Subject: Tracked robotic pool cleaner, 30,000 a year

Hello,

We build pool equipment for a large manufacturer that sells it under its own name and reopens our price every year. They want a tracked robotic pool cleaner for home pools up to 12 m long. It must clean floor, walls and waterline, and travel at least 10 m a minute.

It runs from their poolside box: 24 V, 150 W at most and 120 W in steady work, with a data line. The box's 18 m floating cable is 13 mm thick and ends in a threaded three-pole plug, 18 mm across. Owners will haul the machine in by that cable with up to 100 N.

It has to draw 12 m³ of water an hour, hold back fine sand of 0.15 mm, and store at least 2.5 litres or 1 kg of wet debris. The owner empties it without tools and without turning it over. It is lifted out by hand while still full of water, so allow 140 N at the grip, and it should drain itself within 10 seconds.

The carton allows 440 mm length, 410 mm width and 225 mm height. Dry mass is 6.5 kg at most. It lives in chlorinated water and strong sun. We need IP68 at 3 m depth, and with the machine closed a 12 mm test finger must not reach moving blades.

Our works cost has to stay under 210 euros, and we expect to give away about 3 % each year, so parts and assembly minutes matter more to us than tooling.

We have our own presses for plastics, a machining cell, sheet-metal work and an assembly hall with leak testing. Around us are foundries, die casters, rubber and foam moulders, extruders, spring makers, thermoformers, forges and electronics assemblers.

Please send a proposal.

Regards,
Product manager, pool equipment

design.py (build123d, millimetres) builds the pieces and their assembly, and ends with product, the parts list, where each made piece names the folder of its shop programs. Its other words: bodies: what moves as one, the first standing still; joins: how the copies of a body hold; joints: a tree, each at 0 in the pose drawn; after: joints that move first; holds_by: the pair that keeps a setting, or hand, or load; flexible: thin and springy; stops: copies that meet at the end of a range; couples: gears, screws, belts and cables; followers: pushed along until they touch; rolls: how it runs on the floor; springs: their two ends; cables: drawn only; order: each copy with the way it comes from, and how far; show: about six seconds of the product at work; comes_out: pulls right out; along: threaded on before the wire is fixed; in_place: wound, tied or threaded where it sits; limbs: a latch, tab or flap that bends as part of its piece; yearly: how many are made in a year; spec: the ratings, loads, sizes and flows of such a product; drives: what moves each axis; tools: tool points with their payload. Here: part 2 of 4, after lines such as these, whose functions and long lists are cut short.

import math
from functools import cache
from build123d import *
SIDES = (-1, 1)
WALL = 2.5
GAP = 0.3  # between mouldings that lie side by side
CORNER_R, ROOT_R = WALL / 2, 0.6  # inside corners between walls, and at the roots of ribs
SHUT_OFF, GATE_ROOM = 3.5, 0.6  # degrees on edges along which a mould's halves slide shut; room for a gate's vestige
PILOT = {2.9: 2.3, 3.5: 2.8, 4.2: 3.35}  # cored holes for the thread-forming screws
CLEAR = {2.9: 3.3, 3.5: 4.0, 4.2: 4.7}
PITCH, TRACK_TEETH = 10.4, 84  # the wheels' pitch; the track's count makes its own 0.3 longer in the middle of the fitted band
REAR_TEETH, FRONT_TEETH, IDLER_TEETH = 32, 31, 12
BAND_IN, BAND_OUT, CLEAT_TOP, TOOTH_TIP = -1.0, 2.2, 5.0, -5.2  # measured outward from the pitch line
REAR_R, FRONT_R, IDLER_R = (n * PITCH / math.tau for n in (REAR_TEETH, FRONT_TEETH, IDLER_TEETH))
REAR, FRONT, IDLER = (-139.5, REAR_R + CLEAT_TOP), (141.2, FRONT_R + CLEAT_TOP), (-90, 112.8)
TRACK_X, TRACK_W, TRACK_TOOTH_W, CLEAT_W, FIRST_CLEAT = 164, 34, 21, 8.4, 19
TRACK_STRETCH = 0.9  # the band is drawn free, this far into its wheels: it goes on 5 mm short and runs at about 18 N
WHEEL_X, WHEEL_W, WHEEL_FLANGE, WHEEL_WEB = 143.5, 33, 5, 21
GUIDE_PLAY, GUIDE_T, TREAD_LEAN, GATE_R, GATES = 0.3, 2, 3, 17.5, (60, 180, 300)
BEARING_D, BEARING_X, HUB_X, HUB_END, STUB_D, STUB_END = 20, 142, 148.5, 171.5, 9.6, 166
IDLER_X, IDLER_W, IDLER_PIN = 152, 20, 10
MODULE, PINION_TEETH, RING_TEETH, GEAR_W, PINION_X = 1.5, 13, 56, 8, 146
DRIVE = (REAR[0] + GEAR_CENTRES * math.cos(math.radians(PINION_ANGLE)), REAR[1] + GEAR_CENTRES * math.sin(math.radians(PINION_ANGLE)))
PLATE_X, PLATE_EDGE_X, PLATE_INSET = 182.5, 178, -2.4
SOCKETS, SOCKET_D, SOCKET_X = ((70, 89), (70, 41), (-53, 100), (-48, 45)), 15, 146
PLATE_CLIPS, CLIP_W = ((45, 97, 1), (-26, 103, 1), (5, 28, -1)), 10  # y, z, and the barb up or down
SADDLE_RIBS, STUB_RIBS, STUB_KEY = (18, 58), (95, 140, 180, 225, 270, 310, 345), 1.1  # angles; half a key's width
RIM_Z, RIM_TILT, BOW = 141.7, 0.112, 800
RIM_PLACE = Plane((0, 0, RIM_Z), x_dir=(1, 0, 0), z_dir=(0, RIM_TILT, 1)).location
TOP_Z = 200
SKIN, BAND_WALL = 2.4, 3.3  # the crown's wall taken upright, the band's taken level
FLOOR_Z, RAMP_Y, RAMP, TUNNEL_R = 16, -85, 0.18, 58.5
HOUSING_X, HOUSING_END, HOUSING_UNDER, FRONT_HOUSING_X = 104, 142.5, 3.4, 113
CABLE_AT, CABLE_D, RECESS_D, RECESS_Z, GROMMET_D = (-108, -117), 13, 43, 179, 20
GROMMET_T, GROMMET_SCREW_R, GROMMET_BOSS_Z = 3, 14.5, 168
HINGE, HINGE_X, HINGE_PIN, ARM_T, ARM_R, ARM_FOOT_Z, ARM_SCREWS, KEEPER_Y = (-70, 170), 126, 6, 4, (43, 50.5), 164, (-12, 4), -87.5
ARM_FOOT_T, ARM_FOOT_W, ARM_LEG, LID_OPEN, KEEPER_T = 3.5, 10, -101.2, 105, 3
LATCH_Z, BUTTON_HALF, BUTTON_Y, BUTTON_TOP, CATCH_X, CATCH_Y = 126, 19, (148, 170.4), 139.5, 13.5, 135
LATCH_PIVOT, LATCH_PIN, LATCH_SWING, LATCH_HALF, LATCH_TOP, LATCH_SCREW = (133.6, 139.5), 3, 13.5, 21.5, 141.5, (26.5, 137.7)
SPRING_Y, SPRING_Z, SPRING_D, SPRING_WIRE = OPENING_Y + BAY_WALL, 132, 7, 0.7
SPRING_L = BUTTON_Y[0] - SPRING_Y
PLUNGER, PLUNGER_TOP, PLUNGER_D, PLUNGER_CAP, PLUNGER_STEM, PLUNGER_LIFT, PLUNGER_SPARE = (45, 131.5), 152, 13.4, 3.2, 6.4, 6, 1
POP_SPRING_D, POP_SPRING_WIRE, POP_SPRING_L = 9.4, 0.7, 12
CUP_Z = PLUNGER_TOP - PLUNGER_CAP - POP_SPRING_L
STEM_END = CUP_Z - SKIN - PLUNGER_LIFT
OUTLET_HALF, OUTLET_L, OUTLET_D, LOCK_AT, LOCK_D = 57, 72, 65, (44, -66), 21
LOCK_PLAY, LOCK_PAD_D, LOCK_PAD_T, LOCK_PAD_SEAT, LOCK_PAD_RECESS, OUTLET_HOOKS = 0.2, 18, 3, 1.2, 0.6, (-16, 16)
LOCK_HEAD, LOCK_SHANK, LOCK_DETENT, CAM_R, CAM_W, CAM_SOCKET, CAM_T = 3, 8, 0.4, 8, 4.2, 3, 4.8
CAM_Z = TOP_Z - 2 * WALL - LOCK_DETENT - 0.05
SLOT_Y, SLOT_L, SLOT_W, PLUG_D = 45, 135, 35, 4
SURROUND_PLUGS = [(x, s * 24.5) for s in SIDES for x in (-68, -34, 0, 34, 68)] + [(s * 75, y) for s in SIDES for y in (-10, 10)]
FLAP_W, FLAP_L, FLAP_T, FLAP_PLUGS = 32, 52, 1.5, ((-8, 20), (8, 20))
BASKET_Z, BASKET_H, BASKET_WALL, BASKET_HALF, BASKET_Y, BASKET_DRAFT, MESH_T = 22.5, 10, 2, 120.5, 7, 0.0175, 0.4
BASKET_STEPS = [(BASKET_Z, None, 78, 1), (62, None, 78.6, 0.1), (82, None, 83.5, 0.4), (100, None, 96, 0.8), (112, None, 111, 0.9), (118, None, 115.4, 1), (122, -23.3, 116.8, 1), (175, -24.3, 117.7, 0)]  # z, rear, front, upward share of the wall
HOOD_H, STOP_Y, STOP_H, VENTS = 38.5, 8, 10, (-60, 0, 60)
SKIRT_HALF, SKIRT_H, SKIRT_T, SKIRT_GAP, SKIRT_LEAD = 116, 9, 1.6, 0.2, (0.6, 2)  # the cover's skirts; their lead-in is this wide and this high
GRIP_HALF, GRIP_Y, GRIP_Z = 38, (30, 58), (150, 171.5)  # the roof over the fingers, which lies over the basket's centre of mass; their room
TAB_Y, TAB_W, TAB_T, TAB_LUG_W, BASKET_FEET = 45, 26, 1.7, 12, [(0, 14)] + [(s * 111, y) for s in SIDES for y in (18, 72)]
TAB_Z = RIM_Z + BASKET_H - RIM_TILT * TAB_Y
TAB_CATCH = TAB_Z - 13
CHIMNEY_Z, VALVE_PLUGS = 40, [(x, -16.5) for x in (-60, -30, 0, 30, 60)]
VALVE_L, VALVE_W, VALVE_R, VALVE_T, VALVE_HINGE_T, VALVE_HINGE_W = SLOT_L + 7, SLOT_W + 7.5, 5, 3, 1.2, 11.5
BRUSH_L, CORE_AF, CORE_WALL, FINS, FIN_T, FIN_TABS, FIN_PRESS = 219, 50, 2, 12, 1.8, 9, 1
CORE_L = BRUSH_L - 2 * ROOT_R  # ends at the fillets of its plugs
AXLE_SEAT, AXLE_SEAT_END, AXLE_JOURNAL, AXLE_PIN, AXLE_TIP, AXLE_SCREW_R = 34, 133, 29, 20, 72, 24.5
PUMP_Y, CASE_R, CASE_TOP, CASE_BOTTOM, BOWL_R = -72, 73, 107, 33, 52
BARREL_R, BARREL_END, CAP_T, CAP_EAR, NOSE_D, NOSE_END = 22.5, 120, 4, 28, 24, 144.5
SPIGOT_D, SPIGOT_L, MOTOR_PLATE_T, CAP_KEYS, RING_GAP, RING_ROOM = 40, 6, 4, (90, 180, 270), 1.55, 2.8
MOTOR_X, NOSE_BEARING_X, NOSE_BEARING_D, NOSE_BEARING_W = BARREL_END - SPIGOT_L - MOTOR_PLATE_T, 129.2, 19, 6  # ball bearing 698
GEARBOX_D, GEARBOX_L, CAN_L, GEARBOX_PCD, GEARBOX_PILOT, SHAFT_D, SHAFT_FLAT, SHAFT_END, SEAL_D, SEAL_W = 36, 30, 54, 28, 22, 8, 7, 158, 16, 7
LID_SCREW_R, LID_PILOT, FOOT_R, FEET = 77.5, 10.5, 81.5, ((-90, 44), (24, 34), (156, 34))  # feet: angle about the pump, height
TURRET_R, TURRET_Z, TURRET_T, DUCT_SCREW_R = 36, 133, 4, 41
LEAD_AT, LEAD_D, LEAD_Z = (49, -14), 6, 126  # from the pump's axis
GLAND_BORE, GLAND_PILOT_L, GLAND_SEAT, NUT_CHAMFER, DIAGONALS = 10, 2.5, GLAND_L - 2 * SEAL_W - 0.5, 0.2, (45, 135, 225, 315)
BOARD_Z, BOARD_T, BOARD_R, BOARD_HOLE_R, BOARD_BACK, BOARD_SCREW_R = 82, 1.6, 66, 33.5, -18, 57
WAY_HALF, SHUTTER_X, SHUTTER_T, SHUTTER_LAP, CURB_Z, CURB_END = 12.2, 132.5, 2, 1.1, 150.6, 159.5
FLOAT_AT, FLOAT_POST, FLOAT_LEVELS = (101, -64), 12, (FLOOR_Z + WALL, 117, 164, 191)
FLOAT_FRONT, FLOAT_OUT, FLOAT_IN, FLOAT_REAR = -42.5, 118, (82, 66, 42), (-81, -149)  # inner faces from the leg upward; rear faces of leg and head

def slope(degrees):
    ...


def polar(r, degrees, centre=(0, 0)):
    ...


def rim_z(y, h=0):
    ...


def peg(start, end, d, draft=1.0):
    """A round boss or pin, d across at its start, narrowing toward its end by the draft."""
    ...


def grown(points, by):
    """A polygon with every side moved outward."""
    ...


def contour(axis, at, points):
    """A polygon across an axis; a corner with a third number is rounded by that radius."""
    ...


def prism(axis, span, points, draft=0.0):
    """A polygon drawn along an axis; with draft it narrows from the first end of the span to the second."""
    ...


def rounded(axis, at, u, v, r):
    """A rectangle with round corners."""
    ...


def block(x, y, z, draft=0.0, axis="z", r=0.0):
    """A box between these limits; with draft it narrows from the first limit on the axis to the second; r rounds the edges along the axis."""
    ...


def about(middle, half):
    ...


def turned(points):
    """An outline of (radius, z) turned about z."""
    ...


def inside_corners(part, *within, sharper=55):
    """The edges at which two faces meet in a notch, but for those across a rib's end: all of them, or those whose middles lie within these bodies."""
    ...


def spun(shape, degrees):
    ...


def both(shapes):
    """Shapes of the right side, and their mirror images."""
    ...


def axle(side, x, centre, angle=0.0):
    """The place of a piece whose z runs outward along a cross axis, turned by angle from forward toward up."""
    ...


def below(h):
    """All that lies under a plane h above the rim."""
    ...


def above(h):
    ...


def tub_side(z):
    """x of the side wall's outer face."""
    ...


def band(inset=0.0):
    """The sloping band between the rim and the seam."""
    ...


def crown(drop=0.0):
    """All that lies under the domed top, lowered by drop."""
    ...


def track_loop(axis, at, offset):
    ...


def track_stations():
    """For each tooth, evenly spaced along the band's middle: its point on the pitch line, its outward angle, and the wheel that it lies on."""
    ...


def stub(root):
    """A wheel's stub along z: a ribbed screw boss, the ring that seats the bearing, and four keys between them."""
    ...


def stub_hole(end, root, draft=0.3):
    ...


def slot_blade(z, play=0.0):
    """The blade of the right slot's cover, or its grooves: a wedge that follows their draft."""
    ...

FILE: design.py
def make_hinge_arm():
    """About its pivot; the gooseneck swings past the rear cover's edge, and its leg stops there with the lid well past its balance."""
    inner, outer = ARM_R
    foot = ARM_FOOT_Z - HINGE[1]
    with BuildPart() as arm:
        with BuildSketch(Plane.YZ):
            Circle(outer)
            Circle(inner, mode=Mode.SUBTRACT)
            Polygon((0, 0), polar(70, ARM_LEG - 5), (70, -70), (70, foot), (20, foot), align=None, mode=Mode.INTERSECT)
            with Locations(Location(polar(outer / 2 - 0.5, ARM_LEG), ARM_LEG)):
                Rectangle(outer - 1, 6)
            Polygon((0, 0), polar(5, ARM_LEG - 90), polar(outer, ARM_LEG - 5), polar(inner, ARM_LEG), align=None)
            Circle(5)
            Polygon((inner + 1, foot - 1), (inner + 1, foot - 18), (inner + 12, foot - 2), align=None)
        extrude(amount=ARM_T / 2, both=True)
        add(peg((-6, 0, 0), (6, 0, 0), HINGE_PIN, 0))
        with BuildSketch(Plane.XY.offset(foot)):
            with Locations((0, (inner + ARM_SCREWS[1] - HINGE[0] + 5.5) / 2)):
                Rectangle(ARM_FOOT_W, ARM_SCREWS[1] - HINGE[0] + 4.5 - inner)
            with Locations([(0, y - HINGE[0]) for y in ARM_SCREWS]):
                Circle(CLEAR[2.9] / 2, mode=Mode.SUBTRACT)
        extrude(amount=-ARM_FOOT_T)
        add(both(peg((6, 0, 0), (0, 0, 0), 2.8)), mode=Mode.SUBTRACT)
    return arm.part


def make_hinge_keeper():
    """Closes the slots in which an arm's pins turn; about its screw."""
    reach = HINGE[0] - KEEPER_Y
    with BuildPart() as keeper:
        with BuildSketch():
            with Locations((0, (reach + 1.5) / 2)):
                RectangleRounded(13, reach + 10.5, 2)
            with Locations((0, reach + 4)):
                Rectangle(ARM_T + 0.8, 22, mode=Mode.SUBTRACT)
            Circle(CLEAR[2.9] / 2, mode=Mode.SUBTRACT)
        extrude(amount=-KEEPER_T)
    return keeper.part


def make_latch_button():
    """A rocker: a press on its sloping face swings the bars under its pins back from the lid's catches."""
    back, (root, nose), bar, top = CATCH_Y - 5, BUTTON_Y, CATCH_Y - 0.3, LATCH_Z + WALL
    with BuildPart() as latch:
        with BuildSketch(Plane.XY.offset(LATCH_Z)):
            with Locations((0, (back + root + 2) / 2)):
                Rectangle(2 * LATCH_HALF, root + 2 - back)
            with Locations((0, root - 10)):
                Rectangle(SPRING_D + 5.5, 20, mode=Mode.SUBTRACT)
            with Locations([(s * CATCH_X, bar + 5.5) for s in SIDES]):
                Rectangle(9.4, 11, mode=Mode.SUBTRACT)
        extrude(amount=WALL)
        add(both(prism("x", about(CATCH_X, 4.7), [(bar, top - 1.7), (bar, top), (bar - 1.4, top)])), mode=Mode.SUBTRACT)
        cheek = prism("x", (0, 30), [(back, LATCH_Z), (root + 2, LATCH_Z), (root + 1.8, BUTTON_TOP - 0.5), (root - 1, LATCH_TOP), (LATCH_PIVOT[0] - 1.5, LATCH_TOP), (LATCH_PIVOT[0] - 2.5, LATCH_PIVOT[1] + 0.8)])
        add(both([cheek & block((BUTTON_HALF - 0.5, LATCH_HALF), (120, 160), (LATCH_Z, LATCH_TOP), 0.5), peg((LATCH_HALF - 1, *LATCH_PIVOT), (LATCH_SCREW[0] + 2, *LATCH_PIVOT), LATCH_PIN, 0)]))
        add(block(about(0, BUTTON_HALF), BUTTON_Y, (LATCH_Z, BUTTON_TOP), 0.6, r=3) & band())
        hollow = block(about(0, BUTTON_HALF - 2), (root + WALL, nose - 2.2), (LATCH_Z - 1, BUTTON_TOP - 2), 1, r=1.5) & band(BAND_WALL)
        add(hollow, mode=Mode.SUBTRACT)
        fillet(inside_corners(latch.part, hollow), CORNER_R)
        add(block((-2.1, 2.1), (root - 14, root + 1), about(SPRING_Z, 1.2)))  # guides the spring
    return latch.part


def coil(d, thickness, length):
    with BuildPart() as spring:
        with BuildSketch():
            Circle(d / 2)
            Circle(d / 2 - thickness, mode=Mode.SUBTRACT)
        extrude(amount=length)
    return spring.part


def make_latch_spring():
    return coil(SPRING_D, SPRING_WIRE, SPRING_L)


def plug(at, through):
    """A pull-through plug of a soft piece, standing on z = 0."""
    r = PLUG_D / 2
    return Pos(*at) * turned([(0, -0.5), (r, -0.5), (r, through), (r + 0.8, through), (r + 0.8, through + 0.6), (1, through + 2.8), (0, through + 2.8)])


def make_lid_plunger():
    """From its crown downward; it lifts the lid far enough for a finger when the button is pressed."""
    r, stem, skirt, end = PLUNGER_D / 2, PLUNGER_STEM / 2, CUP_Z + PLUNGER_SPARE - PLUNGER_TOP, STEM_END - PLUNGER_TOP
    with BuildPart() as plunger:
        with BuildSketch(Plane.XZ):
            with BuildLine():
                Polyline((r, -2), (r - 0.15, skirt), (r - 1.4, skirt), (r - 1.55, -PLUNGER_CAP), (stem + 0.15, -PLUNGER_CAP), (stem - 0.1, end), (0, end), (0, 0))
                RadiusArc((0, 0), (r, -2), 12.2)
            make_face()
        revolve(axis=Axis.Z)
        add(peg((0, 0, end), (0, 0, -PLUNGER_CAP - 1), PILOT[2.9] + 0.1, 0.6), mode=Mode.SUBTRACT)
    return plunger.part


def make_plunger_spring():
    return coil(POP_SPRING_D, POP_SPRING_WIRE, POP_SPRING_L)


def make_outlet_cover():
    """Hooked in at the left, swung down and locked at the right."""
    cell = 11.5
    with BuildPart() as cover:
        with BuildSketch():
            RectangleRounded(2 * (OUTLET_HALF - GAP), OUTLET_L - 2 * GAP, 9 - GAP)
        extrude(amount=WALL)
        with BuildSketch() as grille:
            with HexLocations(cell / 2, 7, 7):
                RegularPolygon(cell / 2 - 0.8, 6, major_radius=False)
            Circle(OUTLET_D / 2 - 1.5, mode=Mode.INTERSECT)
            add([f for f in grille.faces() if f.area < 14], mode=Mode.SUBTRACT)
        extrude(amount=WALL, mode=Mode.SUBTRACT)
        x = -OUTLET_HALF + 2.7
        add([prism("y", about(y, 5), [(x, 1), (x, -2.6), (x - 1.8, -3.2), (x - 1.8, -4.2), (x + 0.3, -5.2), (x + 1.8, -5.2), (x + 2, 1)]) for y in OUTLET_HOOKS])
        add([Pos(0, -PUMP_Y) * s for s in (peg((*LOCK_AT, -1), (*LOCK_AT, 4), LOCK_SHANK + 0.4, 0), peg((*LOCK_AT, WALL), (*LOCK_AT, WALL - LOCK_PAD_SEAT), LOCK_PAD_D + 0.4, 0))], mode=Mode.SUBTRACT)
        add([block((OUTLET_HALF - 6, 70), (-25, -9), (-1, 4), r=3), block((OUTLET_HALF - 9, 70), (-25, -9), (-1, 1.1), r=3)], mode=Mode.SUBTRACT)  # finger notch with a lip
    return cover.part


def lock_flats(top, play=0.0):
    """The end of the lock's shank, or the cam's socket for it."""
    z = (top, top - CAM_SOCKET)
    return peg((0, 0, z[0]), (0, 0, z[1]), 6.6 + 2 * play, 0) & block(about(0, 2.6 + play), (-5, 5), z)


def make_outlet_lock():
    """From the underside of its head, on which two pads leave a slot for a coin; its cam keeps it in the cover."""
    r, shoulder, disc = LOCK_D / 2, CAM_Z - TOP_Z - LOCK_PLAY, LOCK_HEAD - 1.2
    with BuildPart() as lock:
        add(turned([(0, shoulder), (LOCK_SHANK / 2 - 0.1, shoulder), (LOCK_SHANK / 2, LOCK_PAD_RECESS), (LOCK_PAD_D / 2 + 0.2, LOCK_PAD_RECESS), (LOCK_PAD_D / 2 + 0.2, 0),
                    (r, 0), (r, disc), (r - 1, disc), (r - 1.3, LOCK_HEAD), (0, LOCK_HEAD)]))
        add(lock_flats(shoulder))
        add([peg((0, 0, shoulder - CAM_SOCKET), (0, 0, -0.2), PILOT[2.9] + 0.1, 0.5), block((-1.3, 1.3), (-r, r), (LOCK_HEAD, disc))], mode=Mode.SUBTRACT)
    return lock.part


def make_lock_cam():
    """From its upper face, its bar along y; the sponge washer lifts it behind the deck's pips."""
    half = CAM_W / 2
    with BuildPart() as cam:
        add(peg((0, 0, 0), (0, 0, -CAM_T), LOCK_SHANK + 1.6))
        add(prism("y", about(0, CAM_R), [(-half, -0.6), (0.6 - half, 0), (half - 0.6, 0), (half, -0.6), (half - 0.1, -3.5), (0.1 - half, -3.5)]))
        add([lock_flats(0, 0.06), peg((0, 0, 0), (0, 0, -CAM_T), CLEAR[2.9], 0)], mode=Mode.SUBTRACT)
    return cam.part


def make_grommet_half():
    """One half, put round the cable from above once the deck is down; the deck's hole closes its three barbs on the jacket, and its screw takes the pull."""
    bore, neck = CABLE_D / 2, GROMMET_D / 2
    barbs = [p for z in (3.5, -0.5, -4.5) for p in ((bore, z), (bore - 0.6, z - 2), (bore, z - 2.2))]
    with BuildPart() as half:
        add(turned([(bore, -9), (neck - 1, -9), (neck, -4), (neck, GROMMET_T), (neck - 0.5, 6), (bore + 0.8, 6), (bore, 4), *barbs]))
        add(turned([(bore + 1, -1), (20, -1), (20, 4), (bore + 1, 4)]) & block((-25, 25), (0, -25), (0, GROMMET_T), 0.7, "y"))
        add(block((-25, 25), (-0.05, -25), (-9, 6), 0.7, "y"), mode=Mode.INTERSECT)
        add(peg((0, -GROMMET_SCREW_R, -1), (0, -GROMMET_SCREW_R, 4), CLEAR[3.5], 0), mode=Mode.SUBTRACT)
    return half.part


# ---------------------------------------------------------------- tracks, wheels and brush

def make_track():
    """Flat on its side: its x is the robot's y, its y the robot's z."""
    top, half, w = CLEAT_TOP, CLEAT_W / 2, TRACK_W / 2
    ridges = [(-half, BAND_OUT - 0.8), (half, BAND_OUT - 0.8), (half - 0.6, top), (2.1, top), (1.9, top - 1.2), (1.1, top - 1.2), (0.9, top), (-0.9, top), (-1.1, top - 1.2), (-1.9, top - 1.2), (-2.1, top), (0.6 - half, top)]
    cleat = prism("z", (-w, w), [(v, u) for u, v in ridges]) & prism("y", (-6, 6), [(0, -w), (top - 1.2, -w), (top + 0.3, 1.5 - w), (top + 0.3, w - 1.5), (top - 1.2, w), (0, w)])
    tooth = prism("z", about(0, TRACK_TOOTH_W / 2), [(BAND_IN + 0.5, -2.7), (BAND_IN + 0.5, 2.7), (TOOTH_TIP, 1.6), (TOOTH_TIP, -1.6)])
    places = [Location((*at, 0), (0, 0, angle)) for at, angle, _ in track_stations()]
    with BuildPart() as track:
        with BuildSketch():
            add(Face(track_loop("z", 0, BAND_OUT), [track_loop("z", 0, BAND_IN)]))
        extrude(amount=w, both=True)
        add([place * tooth for place in places] + [place * cleat for place in places[::2]])
    return track.part


def sprocket(teeth, z, root, tip, root_w, tip_w):
    """The outline of a wheel for the track, with a gap on x."""
    edges = []
    for k in range(teeth):
        middle, at_root, at_tip = (k + 0.5) * 360 / teeth, math.degrees(root_w / 2 / root), math.degrees(tip_w / 2 / tip)
        p = [(*polar(r, middle + a), z) for r, a in ((root, -at_root), (tip, -at_tip), (tip, at_tip), (root, at_root), (root, 180 / teeth), (root, 360 / teeth - at_root))]
        edges += [Edge.make_line(a, b) for a, b in zip(p[:3], p[1:4])] + [Edge.make_three_point_arc(*p[3:])]
    return Wire(edges)


def track_teeth(teeth, span, width):
    """An idler's teeth, drafted outward."""
    r, d = teeth * PITCH / math.tau, (span[1] - span[0]) * slope(0.5)
    return Solid.make_loft([sprocket(teeth, z, r + TOOTH_TIP - 0.15 - k * d, r + BAND_IN - k * d, width + 0.6 - 2 * k * d, width - 0.4 - 2 * k * d) for k, z in enumerate(span)], ruled=True)


def gear(teeth, root, tip, thicker):
    """An involute outline of 20 degrees with a tooth on x; thicker is added at the pitch circle."""
    r = MODULE * teeth / 2
    base = r * math.cos(math.radians(20))
    involute = lambda radius: math.tan(a := math.acos(min(base / radius, 1))) - a
    half = lambda radius: math.degrees((math.pi * MODULE / 2 + thicker) / (2 * r) + involute(r) - involute(radius))
    start, edges = max(base, root), []
    for k in range(teeth):
        middle = k * 360 / teeth
        up, down = ([polar(radius, middle + way * half(radius)) for radius in (start, (start + tip) / 2, tip)] for way in (-1, 1))
        foot, next_foot = polar(root, middle + half(start)), polar(root, middle + 360 / teeth - half(start))
        edges += [Edge.make_three_point_arc(*up), Edge.make_line(up[2], down[2]), Edge.make_three_point_arc(*down[::-1]), Edge.make_line(foot, next_foot)]
        if root < base:
            edges += [Edge.make_line(down[0], foot), Edge.make_line(polar(root, middle - half(start)), up[0])]
    return Face(Wire(edges))


def tread_rebate(r, end):
    """Shallow, along an inboard gap: its edges lean, so that the mould's halves shut on a taper while the gap's flanks stay square to the track."""
    out, deeper = end * slope(TREAD_LEAN), end * slope(0.5)
    halves = {0: [(r - 0.75 - deeper, 3.5 + out), (r + 1.1 + out, 3.8 + out)], end: [(r - 0.75, 3.5), (r + 1.1, 3.8)]}
    return Solid.make_loft([contour("z", z, [(x, -y) for x, y in half] + half[::-1]) for z, half in halves.items()], ruled=True)


def track_pockets(teeth):
    """The gaps for the track's teeth: those that the core forms from inboard, and those that the cavity forms from outboard.
    They are shut at the outer and the inner end in turn, so that the wheel guides the track both ways."""
    r, (first, last) = teeth * PITCH / math.tau, about(TRACK_X - WHEEL_X, TRACK_TOOTH_W / 2 + GUIDE_PLAY)
    half = [(r + TOOTH_TIP - 0.15, 2.6), (r + 1, 3.7)]
    section = [(x, -y) for x, y in half] + half[::-1]
    wide = grown(section, (last + 1) * slope(0.5))
    long, notch, outer = prism("z", (-1, last), wide, 0.5), prism("z", (-1, first - GUIDE_T), wide, 0.5), prism("z", (first, WHEEL_W + 1), section, -0.5)
    long, notch = long.fuse(tread_rebate(r, last)), notch.fuse(tread_rebate(r, first - GUIDE_T))
    return [spun(notch if k % 2 else long, k * 360 / teeth) for k in range(teeth)], [spun(outer, k * 360 / teeth) for k in range(1, teeth, 2)]


def wheel_body(teeth, slots):
    """Rim, web and hub, from the inboard face along z."""
    r, hub = teeth * PITCH / math.tau, (HUB_X - WHEEL_X, HUB_END - WHEEL_X)
    inner, tread, bore, web = r - 7.9, r + BAND_IN + TRACK_STRETCH, BEARING_D / 2 + 0.2, (WHEEL_WEB, WHEEL_WEB + WALL)
    with BuildPart() as wheel:
        add(turned([(inner + 0.55, 0), (r + BAND_IN - 0.1, 0), (r + BAND_IN - 0.05, WHEEL_FLANGE - 1.5), (tread + 0.13, WHEEL_FLANGE), (tread - 0.13, WHEEL_W), (inner + 0.3, WHEEL_W), (inner + 0.1, web[1], CORNER_R), (bore + 2.6, web[1], CORNER_R),
                    (bore + 2.4, hub[1]), (bore + 0.6, hub[1]), (bore + 0.15, hub[1] - 0.5), (bore - 0.1, hub[0]), (bore + 2.4, hub[0]), (bore + 2.7, web[0], CORNER_R), (inner + 0.1, web[0], CORNER_R)]))
        for pockets in track_pockets(teeth):
            add(pockets, mode=Mode.SUBTRACT)
        with BuildSketch(Plane.XY.offset(web[0])):
            for angle in slots:
                SlotArc(Edge.make_three_point_arc(*(polar(30, angle + a) for a in (-20, 0, 20))), 6)
        extrude(amount=WALL, mode=Mode.SUBTRACT)
    return wheel.part


def make_rear_wheel():
    r, ring_r = REAR_R - 6.6, MODULE * RING_TEETH / 2
    with BuildPart() as wheel:
        add(wheel_body(REAR_TEETH, (90, 180, 270)))
        with BuildSketch(Plane.XY.offset(WHEEL_WEB - GEAR_W)):  # the ring gear, one of its gaps toward the pinion
            Circle(r)
            add(gear(RING_TEETH, ring_r - 0.7 * MODULE, ring_r + 1.25 * MODULE, 0.15), mode=Mode.SUBTRACT)
        extrude(amount=GEAR_W + 0.5)
        fillet(inside_corners(wheel.part, peg((0, 0, WHEEL_WEB - GEAR_W - 1), (0, 0, WHEEL_WEB - GEAR_W + 1), 2 * r, 0)), 1)
        fillet(wheel.faces().filter_by(Plane.XY).filter_by_position(Axis.Z, WHEEL_WEB - 0.1, WHEEL_WEB + 0.1)[0].outer_wire().edges(), ROOT_R)  # the teeth into the web, clear of the pinion
        with BuildSketch(Plane.XY.offset(WHEEL_WEB)):  # gives access to the pinion's screw
            with Locations((28, 0)):
                Circle(11.5)
        extrude(amount=WALL, mode=Mode.SUBTRACT)
        add([peg((*polar(GATE_R, a), WHEEL_WEB + 1), (*polar(GATE_R, a), WHEEL_W), 3.2) for a in GATES])  # stubs of three gates round the hub, which keep the gear round
    return wheel.part


def hub_lugs(play):
    top = HUB_END - WHEEL_X
    return [spun(block((BEARING_D / 2 - 1, BEARING_D / 2 + 3.2), about(0, 2.5 + play), (top - 2.8 - play, top + 1)), a) for a in (0, 90, 180, 270)]


def make_front_wheel():
    with BuildPart() as wheel:
        add(wheel_body(FRONT_TEETH, (0, 90, 180, 270)))
        add(hub_lugs(0.15), mode=Mode.SUBTRACT)  # for the drive hub
    return wheel.part


def make_idler():
    r, bore = IDLER_R - 7.6, IDLER_PIN / 2 + 0.2
    with BuildPart() as idler:
        add(track_teeth(IDLER_TEETH, (0, IDLER_W), 2.8))
        add(turned([(0, 0), (bore + 0.4, 0), (bore, 0.5), (bore - 0.17, IDLER_W), (0, IDLER_W)]), mode=Mode.SUBTRACT)
        add(turned([(bore + 2.2, IDLER_W), (bore + 2.4, 2.5), (r - 0.4, 2.5), (r - 0.2, IDLER_W)]), mode=Mode.SUBTRACT)
    return idler.part


@cache
def make_wheel_bearing():
    """Keyed on a stub and held by the wheel's screw; z is the robot's x."""
    r, socket, end = BEARING_D / 2, STUB_D / 2 + 0.1, HUB_END + GAP
    with BuildPart() as bearing:
        add(turned([(r - 2, BEARING_X), (r - 0.6, BEARING_X), (r - 0.17, BEARING_X + 0.5), (r + 0.14, end), (14, end), (14, end + WALL), (r - 1.8, end + WALL), (r - 2, STUB_END + WALL), (CLEAR[4.2] / 2, STUB_END + WALL),
                    (CLEAR[4.2] / 2, STUB_END), (socket, STUB_END), (socket + 0.1, STUB_END - 1.8), (r - 2.3, STUB_END - 1.8)]))
        add([spun(block((-11, 11), about(0, STUB_KEY + 0.25), (BEARING_X, HUB_X)), a) for a in (45, 135)], mode=Mode.SUBTRACT)
    return bearing.part


def make_drive_hub():
    """The right front wheel's bearing, with lugs through which that wheel turns the brush."""
    with BuildPart() as hub:
        add(make_wheel_bearing())
        add([Pos(0, 0, WHEEL_X) * lug for lug in hub_lugs(0)])
    return hub.part


def d_shaft(low, high, play=0.0, draft=0.0):
    """A motor shaft's end or the bore for it, its flat toward x; the play is that at its upper end."""
    play += (high - low) * slope(draft)
    return peg((0, 0, low), (0, 0, high), SHAFT_D + 2 * play, draft) & block((-9, SHAFT_FLAT - SHAFT_D / 2 + play), (-9, 9), (low, high), draft)


def make_pinion():
    """z is the robot's x."""
    r, face = MODULE * PINION_TEETH / 2, WHEEL_X + WHEEL_WEB - 1
    with BuildPart() as pinion:
        for z, draft in ((face - GEAR_W, 0), (face, GEAR_W * slope(0.55))):
            with BuildSketch(Plane.XY.offset(z)):
                add(gear(PINION_TEETH, r - 1.25 * MODULE - draft, r + MODULE - draft, -0.05 - 2 * draft))
        loft(ruled=True)
        add(peg((0, 0, face - GEAR_W), (0, 0, PINION_X), 13.5))
        add([d_shaft(PINION_X, SHAFT_END, 0.02, 0.6), peg((0, 0, PINION_X), (0, 0, PINION_X + 0.5), SHAFT_D + 1, 45), peg((0, 0, SHAFT_END), (0, 0, face), 3.4, 0), peg((0, 0, face), (0, 0, SHAFT_END + 2.3), 9)], mode=Mode.SUBTRACT)
    return pinion.part


@cache
def make_right_plate():
    face = PLATE_X - WALL + 0.2
    with BuildPart() as plate:
        add(Solid.make_loft([track_loop("x", x, PLATE_INSET - inset) for x, inset in ((PLATE_EDGE_X, 0), (PLATE_X, 0.2))], ruled=True))
        fillet(plate.edges().group_by(Axis.X)[-1], 3)
        add(Solid.extrude(Face(track_loop("x", face, PLATE_INSET - 2.6)), (-5, 0, 0)), mode=Mode.SUBTRACT)
        # posts whose ribs seat on the chassis' sockets, rings that meet the wheels' bearings before the rim meets the wheels, and three clips that catch inside the wall
        r = SOCKET_D / 2
        add([axle(1, 0, c) * turned([(r - 1.95, face + 1), (r + 0.35, face + 1), (r - 0.2, 133.5), (r - 0.6, 132.6), (r - 1.4, 132.6)]) for c in SOCKETS])
        add([axle(1, 0, c, a) * block((r - 0.8, r + 2.2), (-0.8, 0.8), (face + 1, SOCKET_X), 0.5) for c in SOCKETS for a in DIAGONALS])
        pad = HUB_END + 2 * GAP + WALL
        add([axle(1, 0, c) * turned([(11.4, face + 1), (13, face + 1), (12.9, pad), (11.5, pad)]) for c in (REAR, FRONT)])
        for y, z, up in PLATE_CLIPS:
            catch = tub_side(z) - WALL - 0.15
            hook = [(face + 1, 2.8), (face + 1, -1.1), (catch - 4, -0.5), (catch - 4, 0.4), (catch - 0.8, 2.6), (catch, 2.6), (catch, 1.1), (172, 1.3), (177.5, 2.7)]
            add(prism("y", about(y, CLIP_W), [(x, z + up * dz) for x, dz in hook]) & block((face + 1, 120), about(y, CLIP_W / 2 + 0.5), about(z, 5), 0.6, "x"))
            add(prism("y", about(y, 2), [(face + 1, z), (face + 1, z - 9 * up), (139, z - 0.6 * up), (139, z)]) & block((face + 1, 135), about(y, 1), about(z, 12), 0.6, "x"))
        fillet(inside_corners(plate.part, block((140, PLATE_X), (-200, 200), (0, 150))), ROOT_R)
    return plate.part


def make_left_plate():
    with BuildPart() as plate:
        add(make_right_plate().mirror(Plane.YZ))
    return plate.part


def twelve(across_flats):
    """The brush core's twelve-sided section."""
    return [polar(across_flats / 2 / math.cos(math.pi / FINS), k * 360 / FINS + 180 / FINS) for k in range(FINS)]


def make_brush_core():
    with BuildPart() as core:
        with BuildSketch():
            Polygon(*twelve(CORE_AF), align=None)
            Polygon(*twelve(CORE_AF - 2 * CORE_WALL), align=None, mode=Mode.SUBTRACT)
        extrude(amount=CORE_L / 2, both=True)
    return core.part


def make_brush_sleeve():
    """Twelve rows of slit fins, each row's slits between its neighbours'; they reach past the tracks and wipe the floor."""
    root, tip, end, tab = CORE_AF / 2 + 1, FRONT[1] + FIN_PRESS, BRUSH_L / 2, BRUSH_L / FIN_TABS
    with BuildPart() as sleeve:
        with BuildSketch():
            Polygon(*twelve(CORE_AF + 4.4), align=None)
            Polygon(*twelve(CORE_AF - 0.5), align=None, mode=Mode.SUBTRACT)
        extrude(amount=end, both=True)
        fins = []
        for k in range(FINS):
            slits = [z for n in range(FIN_TABS + 1) if abs(z := -end + tab * (n + k % 2 / 2)) < end - 1]
            comb = [(root, end), (root, -end), (tip, -end)] + [p for z in slits for p in ((tip, z - 1.5), (root + 9, z - 1), (root + 9, z + 1), (tip, z + 1.5))] + [(tip, end)]
            fins.append(spun(prism("y", about(0, FIN_T / 2), comb), k * 360 / FINS))
        add(fins)
    return sleeve.part


def axle_keys(play, tip):
    return block(about(0, AXLE_PIN / 2 + 2.8 + play), about(0, 1.7 + play), (AXLE_SEAT_END + 4, tip), 0.6)

def make_brush_plug():
    """Keyed in an end of the core, which floods through its four holes; z is the robot's x."""
    end, bore, across = BRUSH_L / 2, AXLE_PIN / 2 + 0.2, CORE_AF - 2 * CORE_WALL + 0.08
    with BuildPart() as end_plug:
        add(peg((0, 0, end), (0, 0, end + WALL), 60, 0))
        skirt = [prism("z", (end, end - 3), twelve(across)), prism("z", (end - 3, end - 12), twelve(across), 0.6), prism("z", (end - 12, end - 14), twelve(across - 0.2), 15)]
        add([spun(s, 180 / FINS) for s in skirt])
        fillet(inside_corners(end_plug.part, peg((0, 0, end - 1), (0, 0, end + 1), 60, 0)), ROOT_R)
        add(spun(prism("z", (end - 14, end), twelve(across - 4.4), 1), 180 / FINS), mode=Mode.SUBTRACT)
        add(peg((0, 0, end), (0, 0, AXLE_TIP - 1), AXLE_PIN + 5.6))
        add(block(about(0, AXLE_PIN / 2 + 5), (-3.9, 3.9), (end, AXLE_TIP - 1), 1))
        fillet(inside_corners(end_plug.part, peg((0, 0, AXLE_TIP - 1), (0, 0, end + 1), across - 2, 0)), CORNER_R)
        add([peg((*polar(16.8, a), end), (*polar(16.8, a), end + WALL), 5, 0) for a in DIAGONALS], mode=Mode.SUBTRACT)
        add([peg((0, 0, end + WALL), (0, 0, AXLE_TIP - 1), 2 * bore + 0.1, 0.6), axle_keys(0.15, AXLE_TIP - 1)], mode=Mode.SUBTRACT)
    return end_plug.part


def axle_flange():
    """The flange of a front bush or axle, screwed to the chassis above and below the axis."""
    with BuildPart() as flange:
        with BuildSketch(Plane.XY.offset(AXLE_SEAT_END)):
            Circle(AXLE_SEAT / 2 + 3)
            SlotCenterToCenter(2 * AXLE_SCREW_R, 10, rotation=90)
            with Locations((0, AXLE_SCREW_R), (0, -AXLE_SCREW_R)):
                Circle(CLEAR[3.5] / 2, mode=Mode.SUBTRACT)
        extrude(amount=WALL)
    return flange.part


def make_brush_bush():
    """Its two pads carry the washers that hold the drive axle's collar."""
    face = AXLE_SEAT_END + WALL
    with BuildPart() as bush:
        add(axle_flange())
        add(peg((0, 0, AXLE_SEAT_END), (0, 0, FRONT_HOUSING_X + 1), AXLE_SEAT + 0.1, 0.5))
        with BuildSketch(Plane.XY.offset(face)):
            with Locations((0, AXLE_SCREW_R), (0, -AXLE_SCREW_R)):
                Circle(3.7)
                Circle(CLEAR[3.5] / 2, mode=Mode.SUBTRACT)
        extrude(amount=3)
        add([peg((0, 0, face), (0, 0, FRONT_HOUSING_X), AXLE_JOURNAL + 0.25, 0.5), peg((0, 0, face), (0, 0, face - 1), AXLE_JOURNAL + 2 * ROOT_R, 45)], mode=Mode.SUBTRACT)
    return bush.part


def axle_pin(shoulder, play):
    """The hollow pin that enters a brush plug, with this play across."""
    r = AXLE_PIN / 2
    outside = lambda z: (r + 0.25 - play / 2 + (z - BRUSH_L / 2 - WALL) * slope(0.6), z)
    return spun(turned([(r - 2, AXLE_TIP), (r - 0.7, AXLE_TIP), outside(AXLE_TIP + 1), outside(shoulder), (r - 2.65, shoulder)]), 45)


def axle_stub_holes():
    """The screw's hole, and the one that cores the stub from inside."""
    return [stub_hole(STUB_END, STUB_END - 13, 0.6), peg((0, 0, AXLE_SEAT_END - 1), (0, 0, STUB_END - 15), 5.8)]


def make_drive_axle():
    """Turns in the bush and reaches 40 mm into the brush's plug, so that the brush's far end is the right front wheel's second bearing."""
    collar, r = AXLE_SEAT_END + WALL + 0.25, AXLE_JOURNAL / 2
    with BuildPart() as shaft:
        add(peg((0, 0, collar), (0, 0, collar + WALL), 41, 0))
        add(turned([(r, collar), (r - 0.2, FRONT_HOUSING_X), (r - 2, FRONT_HOUSING_X), (r - 2.3, collar)]))
        add(axle_pin(collar, 0.25))
        add(axle_keys(0, AXLE_TIP + 2).cut(peg((0, 0, AXLE_TIP), (0, 0, 140), AXLE_PIN - 2, 0)))
        add(stub(collar + 1))
        fillet(inside_corners(shaft.part), ROOT_R)
        add(axle_stub_holes(), mode=Mode.SUBTRACT)
    return shaft.part


def make_fixed_axle():
    """Carries the left front wheel outside and the brush's free end inside."""
    r, face = AXLE_SEAT / 2 + 0.05, AXLE_SEAT_END
    with BuildPart() as shaft:
        add(axle_flange())
        add(spun(turned([(r, face), (r - 0.22, FRONT_HOUSING_X), (r - 2.2, FRONT_HOUSING_X), (r - 2.5, face)]), 45))
        add(axle_pin(face, 0.3))
        add([spun(block((AXLE_PIN / 2 - 1, r - 1), (-1, 1), (face, FRONT_HOUSING_X), 0.7), a) for a in (0, 90, 180, 270)])
        add(stub(face + 1))
        fillet(inside_corners(shaft.part, peg((0, 0, AXLE_TIP), (0, 0, STUB_END), AXLE_SEAT - 1, 0)), ROOT_R)
        add(axle_stub_holes(), mode=Mode.SUBTRACT)
    return shaft.part


def make_slot_cover():
    """Slides down its grooves, closes the way by which a drive went in, and holds the drive's nose in its saddle."""
    y = DRIVE[0]
    with BuildPart() as shutter:
        add(slot_blade((DRIVE[1] + 0.3, CURB_Z + 1)))
        add(peg((130, *DRIVE), (140, *DRIVE), 2 * WAY_HALF - 0.1, 0), mode=Mode.SUBTRACT)
        add([block((SHUTTER_X, end), about(y, half), (CURB_Z, CURB_Z + 2), 0.5, "x") for end, half in ((129.8, 15), (148.5, 15), (CURB_END + 2.2, 7.5))])
        add(block((SHUTTER_X, SHUTTER_X + SHUTTER_T), about(y, 2), (CURB_Z + 1, rim_z(y + 1))))
    return shutter.part


def float_body(rear, cap_rear):
    """Closed-cell foam high in the rear bay, with its leg on a post of the floor; rear and cap_rear are the plan behind the pump, from outside inward.
    The pair leaves the robot 4 to 5 N heavy under water, level, and with its buoyancy above its mass."""
    floor, waist, shoulder, top = FLOAT_LEVELS
    leg, head, cap = FLOAT_IN
    with BuildPart() as foam:
        add(prism("z", (shoulder, top), [(cap, FLOAT_FRONT), (FLOAT_OUT, FLOAT_FRONT), *cap_rear, (head, -116), (cap, -116)], 0.7) & crown(SKIN + 1.5))
        add(prism("z", (shoulder, waist), [(head, FLOAT_FRONT), (FLOAT_OUT, FLOAT_FRONT), *rear], 0.7))
        add(block((leg, FLOAT_OUT - 1), (FLOAT_REAR[0], FLOAT_FRONT - 1), (waist, floor), 0.7, r=5))
        add([peg((*FLOAT_AT, floor), (*FLOAT_AT, floor + 39), FLOAT_POST + 0.2, 0.6), peg((*FLOAT_AT, floor), (*FLOAT_AT, floor + 2), FLOAT_POST + 3.2, 45)], mode=Mode.SUBTRACT)
    return foam.part


def make_right_float():
    """Cut back on its inner side, where the motor unit's lead loops and the outlet's lock turns."""
    corner, head, back = [(FLOAT_OUT, -93), (127, -96), (127, -136), (106, -146)], FLOAT_IN[1], FLOAT_REAR[1]
    with BuildPart() as foam:
        add(float_body(corner + [(77, back), (77, -100), (head, -88)], corner + [(77, back), (head, back)]))
        add(peg((*LOCK_AT, CAM_Z - 9), (*LOCK_AT, TOP_Z), 2 * CAM_R + 5, -2), mode=Mode.SUBTRACT)
    return foam.part


def make_left_float():
    """Cut back on its outer side, where the cable rises to its recess."""
    rear = [(FLOAT_OUT, -105), (98, -105), (84, FLOAT_REAR[1]), (FLOAT_IN[1], FLOAT_REAR[1])]
    with BuildPart() as foam:
        add(float_body(rear, rear).mirror(Plane.YZ))
        add(peg((*CABLE_AT, GROMMET_BOSS_Z - 2), (*CABLE_AT, TOP_Z), RECESS_D + 6, -2), mode=Mode.SUBTRACT)
    return foam.part


# ---------------------------------------------------------------- filter and flaps

def basket_side(z, inset=0.0):
    return BASKET_HALF + (z - BASKET_Z) * BASKET_DRAFT - inset


def basket_back(z, inset=0.0):
    return BASKET_Y - (z - BASKET_Z) * BASKET_DRAFT + inset


def basket_upper_back(z, inset=0.0):
    (z0, y0), (z1, y1) = ((level + inset * up, rear) for level, rear, _, up in BASKET_STEPS[-2:])
    return y0 + (y1 - y0) * (z - z0) / (z1 - z0) + inset


@cache
def basket_body(inset=0.0):
    """The basket's outer form, stepped over the brush tunnel and the motor unit, this far inside it."""
    levels = [(z + inset * up, rear, front) for z, rear, front, up in BASKET_STEPS]
    return Solid.make_loft([rounded("z", z, about(0, basket_side(z, inset)), (basket_back(z, inset) if rear is None else rear + inset, front - inset), 6 - inset) for z, rear, front in levels], ruled=True)


# Mesh panels: width, lower and upper edge, columns and rows of windows
MESH = {"back": (216, 30, 113, 6, 2), "top": (216, 127, 148, 6, 1), "side": (52, 30, 132, 2, 3)}
MESH_SIDE_Y, MESH_LAP, MESH_BAR = 42.5, 3, 5


def mesh_places():
    """Each panel's kind and its place, flush with the wall's inner face; its z points out of the basket."""
    places = []
    for kind, face, normal, across in [("back", lambda z: (0, basket_back(z, BASKET_WALL), z), (0, -1, 0), (1, 0, 0)), ("top", lambda z: (0, basket_upper_back(z, BASKET_WALL), z), (0, -1, 0), (1, 0, 0))] + [
            ("side", lambda z, s=s: (s * basket_side(z, BASKET_WALL), MESH_SIDE_Y, z), (s, 0, 0), (0, s, 0)) for s in SIDES]:
        middle = (MESH[kind][1] + MESH[kind][2]) / 2
        places.append((kind, Plane(face(middle), x_dir=across, z_dir=Vector(across).cross(Vector(face(middle + 1)) - Vector(face(middle)))).location))
    return places


def mesh_panel(kind):
    width, low, high, *_ = MESH[kind]
    with BuildPart() as panel:
        with BuildSketch():
            RectangleRounded(width, high - low, 2)
        extrude(amount=MESH_T)
    return panel.part


def make_back_mesh():
    return mesh_panel("back")


def make_top_mesh():
    return mesh_panel("top")


def make_side_mesh():
    return mesh_panel("side")


def make_filter_basket():
    duct = (SLOT_L / 2 + 2.6, SLOT_W / 2 + 2.6)
    with BuildPart() as basket:
        add(basket_body() & below(BASKET_H))
        add(basket_body(BASKET_WALL), mode=Mode.SUBTRACT)
        # the chimney over the chassis' throat, and the feet
        add(block(about(0, duct[0] + 2), about(SLOT_Y, duct[1] + 2), (BASKET_Z + 1, CHIMNEY_Z), 1, r=6))
        add([block(about(x, 3), about(y, 1), (BASKET_Z + 1, FLOOR_Z + WALL), 1) for x, y in BASKET_FEET])
        x = basket_side(TAB_CATCH)  # the lugs for the cover's tabs
        add(both(prism("y", about(TAB_Y, TAB_LUG_W / 2), [(x - 1, TAB_CATCH), (x + 1.6, TAB_CATCH), (x + 1.6, TAB_CATCH + 1), (x - 0.2, TAB_CATCH + 4.6), (x - 1, TAB_CATCH + 4.6)])))
        add(block(about(0, duct[0]), about(SLOT_Y, duct[1]), (BASKET_Z - 0.01, CHIMNEY_Z - 2), 1, r=4), mode=Mode.SUBTRACT)
        holes = [block(about(0, SLOT_L / 2), (SLOT_Y - 12.5, SLOT_Y + SLOT_W / 2), (CHIMNEY_Z - 3, CHIMNEY_Z + 1), r=2)]
        holes += [peg((x, SLOT_Y + y, CHIMNEY_Z - 2), (x, SLOT_Y + y, CHIMNEY_Z + 1), PLUG_D + 0.2, 0) for x, y in VALVE_PLUGS]
        for kind, place in mesh_places():
            width, low, high, columns, rows = MESH[kind]
            w, h = (width - 2 * MESH_LAP + MESH_BAR) / columns, (high - low - 2 * MESH_LAP + MESH_BAR) / rows
            holes += [place * block(about((i - (columns - 1) / 2) * w, (w - MESH_BAR) / 2), about((j - (rows - 1) / 2) * h, (h - MESH_BAR) / 2), (3, 0.1), 3) for i in range(columns) for j in range(rows)]
        add(holes, mode=Mode.SUBTRACT)
        add([place * mesh_panel(kind) for kind, place in mesh_places()], mode=Mode.SUBTRACT)
    return basket.part


@cache
def basket_hood(wall=0.0):
    """The cover's raised middle, which fills the room under the lid."""
    rows = [((-117, 117), (-21, 115), BASKET_H - 1, 12), ((-114, 114), (-19, 108), BASKET_H + 16.5, 12), ((-94, 94), (-16, 60), HOOD_H, 12)]
    wires = [RIM_PLACE * rounded("z", h - wall * (k > 0) * (0.7 if k == 1 else 1) - 3 * bool(wall) * (k == 0), about(0, x[1] - wall * (1, 0.8, 0.3)[k]), (y[0] + wall - RIM_TILT * h, y[1] - wall - RIM_TILT * h), r - wall) for k, (x, y, h, r) in enumerate(rows)]
    return Solid.make_loft(wires, ruled=True)


def finger_room(front=115):
    """Open to the front, and under the grip's roof at the back."""
    wider = (front - 115) * slope(0.6)
    return [block(about(0, GRIP_HALF + wider), (front, end), (GRIP_Z[0] - wider, top + wider), 0.6, "y", 4 + wider) for end, top in zip(GRIP_Y, (GRIP_Z[1] + 0.7, 200))]


def tab_back():
    """The inner face of the cover's right tab, in (x, z); its end flares, so that a fingertip gets behind it."""
    x = basket_side(TAB_Z) + 0.2
    return [(x, TAB_Z + 5), (x + 0.25, TAB_CATCH - 3), (x + 4.2, TAB_CATCH - 9.5)]


def tab_window():
    return block((basket_side(TAB_CATCH), 130), about(TAB_Y, TAB_LUG_W / 2 + 0.5), (TAB_CATCH - 0.15, TAB_CATCH + 5))


def cover_skirt(way):
    """Hangs outside the basket's rear (-1) or front (1) wall; the pressure in the filter pushes the wall against it and shuts the seam."""
    (z0, y0), (z1, y1) = ((level, front if way > 0 else rear) for level, rear, front, _ in BASKET_STEPS[-2:])
    rim, outer, lean = y0 + (y1 - y0) * (rim_z(y0, BASKET_H) - z0) / (z1 - z0), SKIRT_GAP + SKIRT_T, SKIRT_H * BASKET_DRAFT
    section = [(-1, 0), (SKIRT_GAP, 0), (SKIRT_GAP + lean, SKIRT_LEAD[1] - SKIRT_H), (SKIRT_GAP + SKIRT_LEAD[0], -SKIRT_H), (outer - lean, -SKIRT_H), (outer, 1), (outer, 2), (-1, 2)]  # outward from the wall, and up from its rim
    skirt = prism("x", about(0, SKIRT_HALF), [(y := rim + way * out, rim_z(y, BASKET_H + up)) for out, up in section])
    return skirt & block(about(0, SKIRT_HALF), about(rim, 5), (rim_z(rim, BASKET_H + 3), z0), 1)


def make_basket_cover():
    """The filter is lifted with the fingers under its grip; with one tab pulled outward it tips off the basket."""
    with BuildPart() as cover:
        add(basket_body().split(Plane(RIM_PLACE).offset(BASKET_H / math.hypot(1, RIM_TILT)), Keep.TOP) & below(BASKET_H + 2))
        add(basket_hood() & above(BASKET_H + 1))
        add(basket_hood(2), mode=Mode.SUBTRACT)
        # the lip that locates it in the basket
        z, (_, rear, front, _) = (160, 130), BASKET_STEPS[-2]
        lip = block(about(0, basket_side(z[0], BASKET_WALL + 0.2)), (rear + BASKET_WALL - 0.4, front - BASKET_WALL + 0.4), z, 1, r=4.5)
        add(lip.cut(block(about(0, basket_side(z[0], BASKET_WALL + 2.4)), (rear + BASKET_WALL + 1.4, front - BASKET_WALL - 2), z, -0.6, r=2.5)) & above(BASKET_H - 3) & below(BASKET_H + 1))
        add([cover_skirt(way) for way in SIDES])
        # the grip
        add(block(about(0, GRIP_HALF + 2.2), (GRIP_Y[0] - 2.6, 120), (185, GRIP_Z[0] - 1.7), 0.6) & basket_hood(1))
        add(finger_room() + [block(about(0, GRIP_HALF - 1.5), (GRIP_Y[0], GRIP_Y[1] + 2), (GRIP_Z[1] + WALL, 185), -1, r=2)], mode=Mode.SUBTRACT)
        top = rim_z(STOP_Y, HOOD_H)  # the shut lid holds the filter down by this rib
        add(prism("y", about(STOP_Y, 5), [(-14, top - 1.5), (14, top - 1.5), (5, top + STOP_H), (-5, top + STOP_H)]) & block((-50, 50), about(STOP_Y, 1.3), (top - 1.5, top + STOP_H), 1))
        add([peg((x, -8, top - 5), (x, -8, top + 5), 2, 0) for x in VENTS], mode=Mode.SUBTRACT)  # let the air out as the robot sinks
        back = tab_back()
        tab = prism("y", about(TAB_Y, TAB_W / 2), back + [(x + TAB_T, z + rise) for (x, z), rise in zip(back[::-1], (1, 0.5, 0))]).cut(tab_window())
        root = block((back[0][0] - 1.5, back[0][0] + 1), about(TAB_Y, TAB_W / 2), about(TAB_Z, 5)) & above(BASKET_H)
        add(both([s & below(BASKET_H + 2) for s in (tab, root)]))
    return cover.part


def make_inlet_valve():
    """Lies on the chimney and lifts with the flow; its plugs point down. It bends in the thin strip along them, and its thick leaf bears the water of a lifted robot."""
    with BuildPart() as valve:
        with BuildSketch():
            RectangleRounded(VALVE_L, VALVE_W, VALVE_R)
        extrude(amount=-VALVE_HINGE_T)
        add(block(about(0, VALVE_L / 2), (-VALVE_W / 2, VALVE_W / 2 - VALVE_HINGE_W), (-VALVE_HINGE_T, -VALVE_T), 10, r=VALVE_R))
        add([plug((x, -y), 2) for x, y in VALVE_PLUGS])
    return valve.part


def make_drain_flap():
    """Lies outside its window: suction shuts it, and the water's weight opens it when the robot is lifted."""
    with BuildPart() as flap:
        with BuildSketch():
            RectangleRounded(FLAP_W, FLAP_L, 5)
        extrude(amount=-FLAP_T)
        add(prism("x", (-20, 20), [(13.5, -FLAP_T), (14.2, 0.6 - FLAP_T), (15.2, 0.6 - FLAP_T), (15.9, -FLAP_T)]), mode=Mode.SUBTRACT)
        add([plug(at, WALL) for at in FLAP_PLUGS])
    return flap.part


def make_inlet_surround():
    """Frames the slot; its skirt reaches toward the floor at the sides and behind."""
    with BuildPart() as surround:
        with BuildSketch():
            RectangleRounded(SLOT_L + 29, SLOT_W + 24, 4)
            RectangleRounded(SLOT_L, SLOT_W, 2, mode=Mode.SUBTRACT)
        extrude(amount=-2)
        skirt = block(about(0, SLOT_L / 2 + 12), about(0, SLOT_W / 2 + 10), (-1, -12), 1, r=4).cut(block(about(0, SLOT_L / 2 + 10.2), about(0, SLOT_W / 2 + 8.2), (-12, -1), 1, r=2.5))
        add(skirt.cut(block(about(0, SLOT_L / 2 + 6), (0, 40), (-13, -5))))
        add([plug(at, WALL) for at in SURROUND_PLUGS])
    return surround.part


# ---------------------------------------------------------------- motor unit, about the pump's axis

BARREL = (DRIVE[0] - PUMP_Y, DRIVE[1])
LID_SCREWS, DUCT_SCREWS, BOARD_SCREWS = DIAGONALS, (-90, 30, 150), (0, 90, 180)
CASE_RING_D, CAP_RING_D, GLAND_RING_D = 137, 39.5, 36  # bores of the O-rings
CASE_RING_CORD, RING_CORD = 2.5, 2
LEAD_IN, LEAD_IN_L = 17, 2.2  # degrees and length, at the housing's mouth and on its lid's spigot (ISO 3601-2)
CASE_LEDGE = CASE_TOP - LEAD_IN_L - 3.2  # the O-ring lies on it, below the lead-in
FOOT_HALF, FOOT_CHEEK, BOWL_CORNER = 8.4, 2.2, 2


@cache
def case_room():
    z, bore = BARREL[1], CASE_R - 2
    mouth = bore + LEAD_IN_L * slope(LEAD_IN)
    return turned([(0, CASE_BOTTOM + 3), (BOWL_R - 9, CASE_BOTTOM + 3, BOWL_CORNER), (BOWL_R - 3.4, CASE_BOTTOM + 8.5, BOWL_CORNER), (BOWL_R - 3, 59), (CASE_R - 4.3, z - 0.5, BOWL_CORNER), (CASE_R - 4, CASE_LEDGE), (bore, CASE_LEDGE, 0.3),
                   (bore, CASE_TOP - LEAD_IN_L, 1), (mouth, CASE_TOP, 0.3), (mouth + 0.5, CASE_TOP), (mouth + 0.5, CASE_TOP + 1), (0, CASE_TOP + 1)])


def barrel_bore():
    """From the mouth: the room of the cap's O-ring, the seat of its spigot, the shoulder for the motor's plate, and the motor's room."""
    seat, ring, motor = SPIGOT_D / 2 + 0.05, SPIGOT_D / 2 + RING_GAP, GEARBOX_D / 2 + 1.15
    return axle(1, 0, BARREL) * turned([(0, BARREL_END + 1), (ring + 0.5, BARREL_END + 1), (ring + 0.5, BARREL_END), (ring, BARREL_END - 0.6), (ring, BARREL_END - RING_ROOM - 0.4), (seat + 0.07, BARREL_END - RING_ROOM - 0.4),
                                        (seat, MOTOR_X), (motor, MOTOR_X), (motor - MOTOR_X * slope(0.5), 0), (0, 0)])


def foot_plan(z, sole, back, inset=0.0):
    """Seen from above at height z, outward from the back; a foot narrows toward its sole."""
    half = FOOT_HALF - inset + (z - sole) * slope(SHUT_OFF)
    return [(back, -half), (110 + half, -half), (110 + half, half), (back, half)]


def foot_room(sole, floor, back, inset=0.0):
    levels = ((floor, back + (BARREL[1] - floor) * slope(0.6)), (BARREL[1] + 1, back))
    return Solid.make_loft([contour("z", z, foot_plan(z, sole, r, inset)) for z, r in levels], ruled=True)


def foot(z):
    """A foot of the motor housing along x: a back, two cheeks and a sole."""
    cheeks = prism("y", (-15, 15), [(CASE_R - 3.4, BARREL[1]), (CASE_R - 2.2, z), (FOOT_R + 5, z), (FOOT_R + 5, z + 4), (CASE_R + 1.5, BARREL[1])]) & foot_room(z, z, 60)
    room = foot_room(z, z + 3, CASE_R + 0.2, FOOT_CHEEK)
    room = room.fillet(CORNER_R, [e for e in room.edges() if e.center().X < 100 and e.center().Z < BARREL[1]])
    return cheeks.cut(room, peg((FOOT_R, 0, z - 1), (FOOT_R, 0, z + 4), CLEAR[4.2], 0))


def make_motor_housing():
    y, z = BARREL
    with BuildPart() as case:
        add(turned([(0, CASE_BOTTOM), (BOWL_R - 7.7, CASE_BOTTOM), (BOWL_R - 0.4, CASE_BOTTOM + 7.2), (BOWL_R, 57.7, BOWL_CORNER), (CASE_R - 0.1, z - 0.7), (CASE_R + 0.1, z), (CASE_R - 0.2, CASE_TOP), (0, CASE_TOP)]))
        add(peg((-BARREL_END, y, z), (BARREL_END, y, z), 2 * BARREL_R - 1, 0))
        fillet(inside_corners(case.part, sharper=20), CORNER_R)
        add(both([peg((BARREL_END - 16, y, z), (BARREL_END, y, z), 2 * BARREL_R, 0), peg((MOTOR_X - 1.5, y, z), (BARREL_END, y, z), 2 * BARREL_R + 3.4, 0)]))
        with BuildSketch(Plane.YZ.offset(BARREL_END), Plane.YZ.offset(12 - BARREL_END)):
            with Locations((y, z)):
                Rectangle(2 * CAP_EAR, 2.6)
                with PolarLocations(CAP_EAR, 2):
                    Circle(3.2)
        extrude(amount=-12)
        add([peg((*polar(LID_SCREW_R, a), z), (*polar(LID_SCREW_R, a), CASE_TOP), 8.6, 0.5) for a in LID_SCREWS])
        add([spun(block((CASE_R - 2, LID_SCREW_R), (-1.5, 1.5), (z, CASE_TOP), 0.5), a) for a in LID_SCREWS])
        add([spun(foot(height), a) for a, height in FEET])
        add([case_room(), *both(barrel_bore())], mode=Mode.SUBTRACT)
        add([peg((*polar(BOARD_SCREW_R, a), 60), (*polar(BOARD_SCREW_R, a), BOARD_Z), 6.8) & (Pos(0, 0, -1) * case_room()) for a in BOARD_SCREWS])
        holes = [peg((*polar(BOARD_SCREW_R, a), BOARD_Z), (*polar(BOARD_SCREW_R, a), 70), PILOT[2.9], 0.1) for a in BOARD_SCREWS]
        holes += [peg((*polar(LID_SCREW_R, a), CASE_TOP), (*polar(LID_SCREW_R, a), CASE_TOP - LID_PILOT), PILOT[3.5], 0.1) for a in LID_SCREWS]  # the rear two end 3 mm clear of the barrels' bores
        holes += [peg((*polar(LID_SCREW_R, a), z), (*polar(LID_SCREW_R, a), CASE_TOP - LID_PILOT - WALL), 4) for a in LID_SCREWS[:2]]
        holes += both([peg((BARREL_END, y + k * CAP_EAR, z), (BARREL_END - 12.5, y + k * CAP_EAR, z), PILOT[2.9], 0.1) for k in SIDES])
        add(holes, mode=Mode.SUBTRACT)
    return case.part


def lead_pocket(wall=0.0):
    return block((TURRET_R - 5.2 - wall, LEAD_AT[0] + 7.2 + wall), about(LEAD_AT[1], 7.2 + wall), (CASE_TOP, LEAD_Z - 3 + wall), 1.5, r=5 + wall)


def potted_room():
    return lead_pocket().cut(peg((0, 0, CASE_TOP - 1), (0, 0, LEAD_Z), 2 * TURRET_R - 0.4, -1))
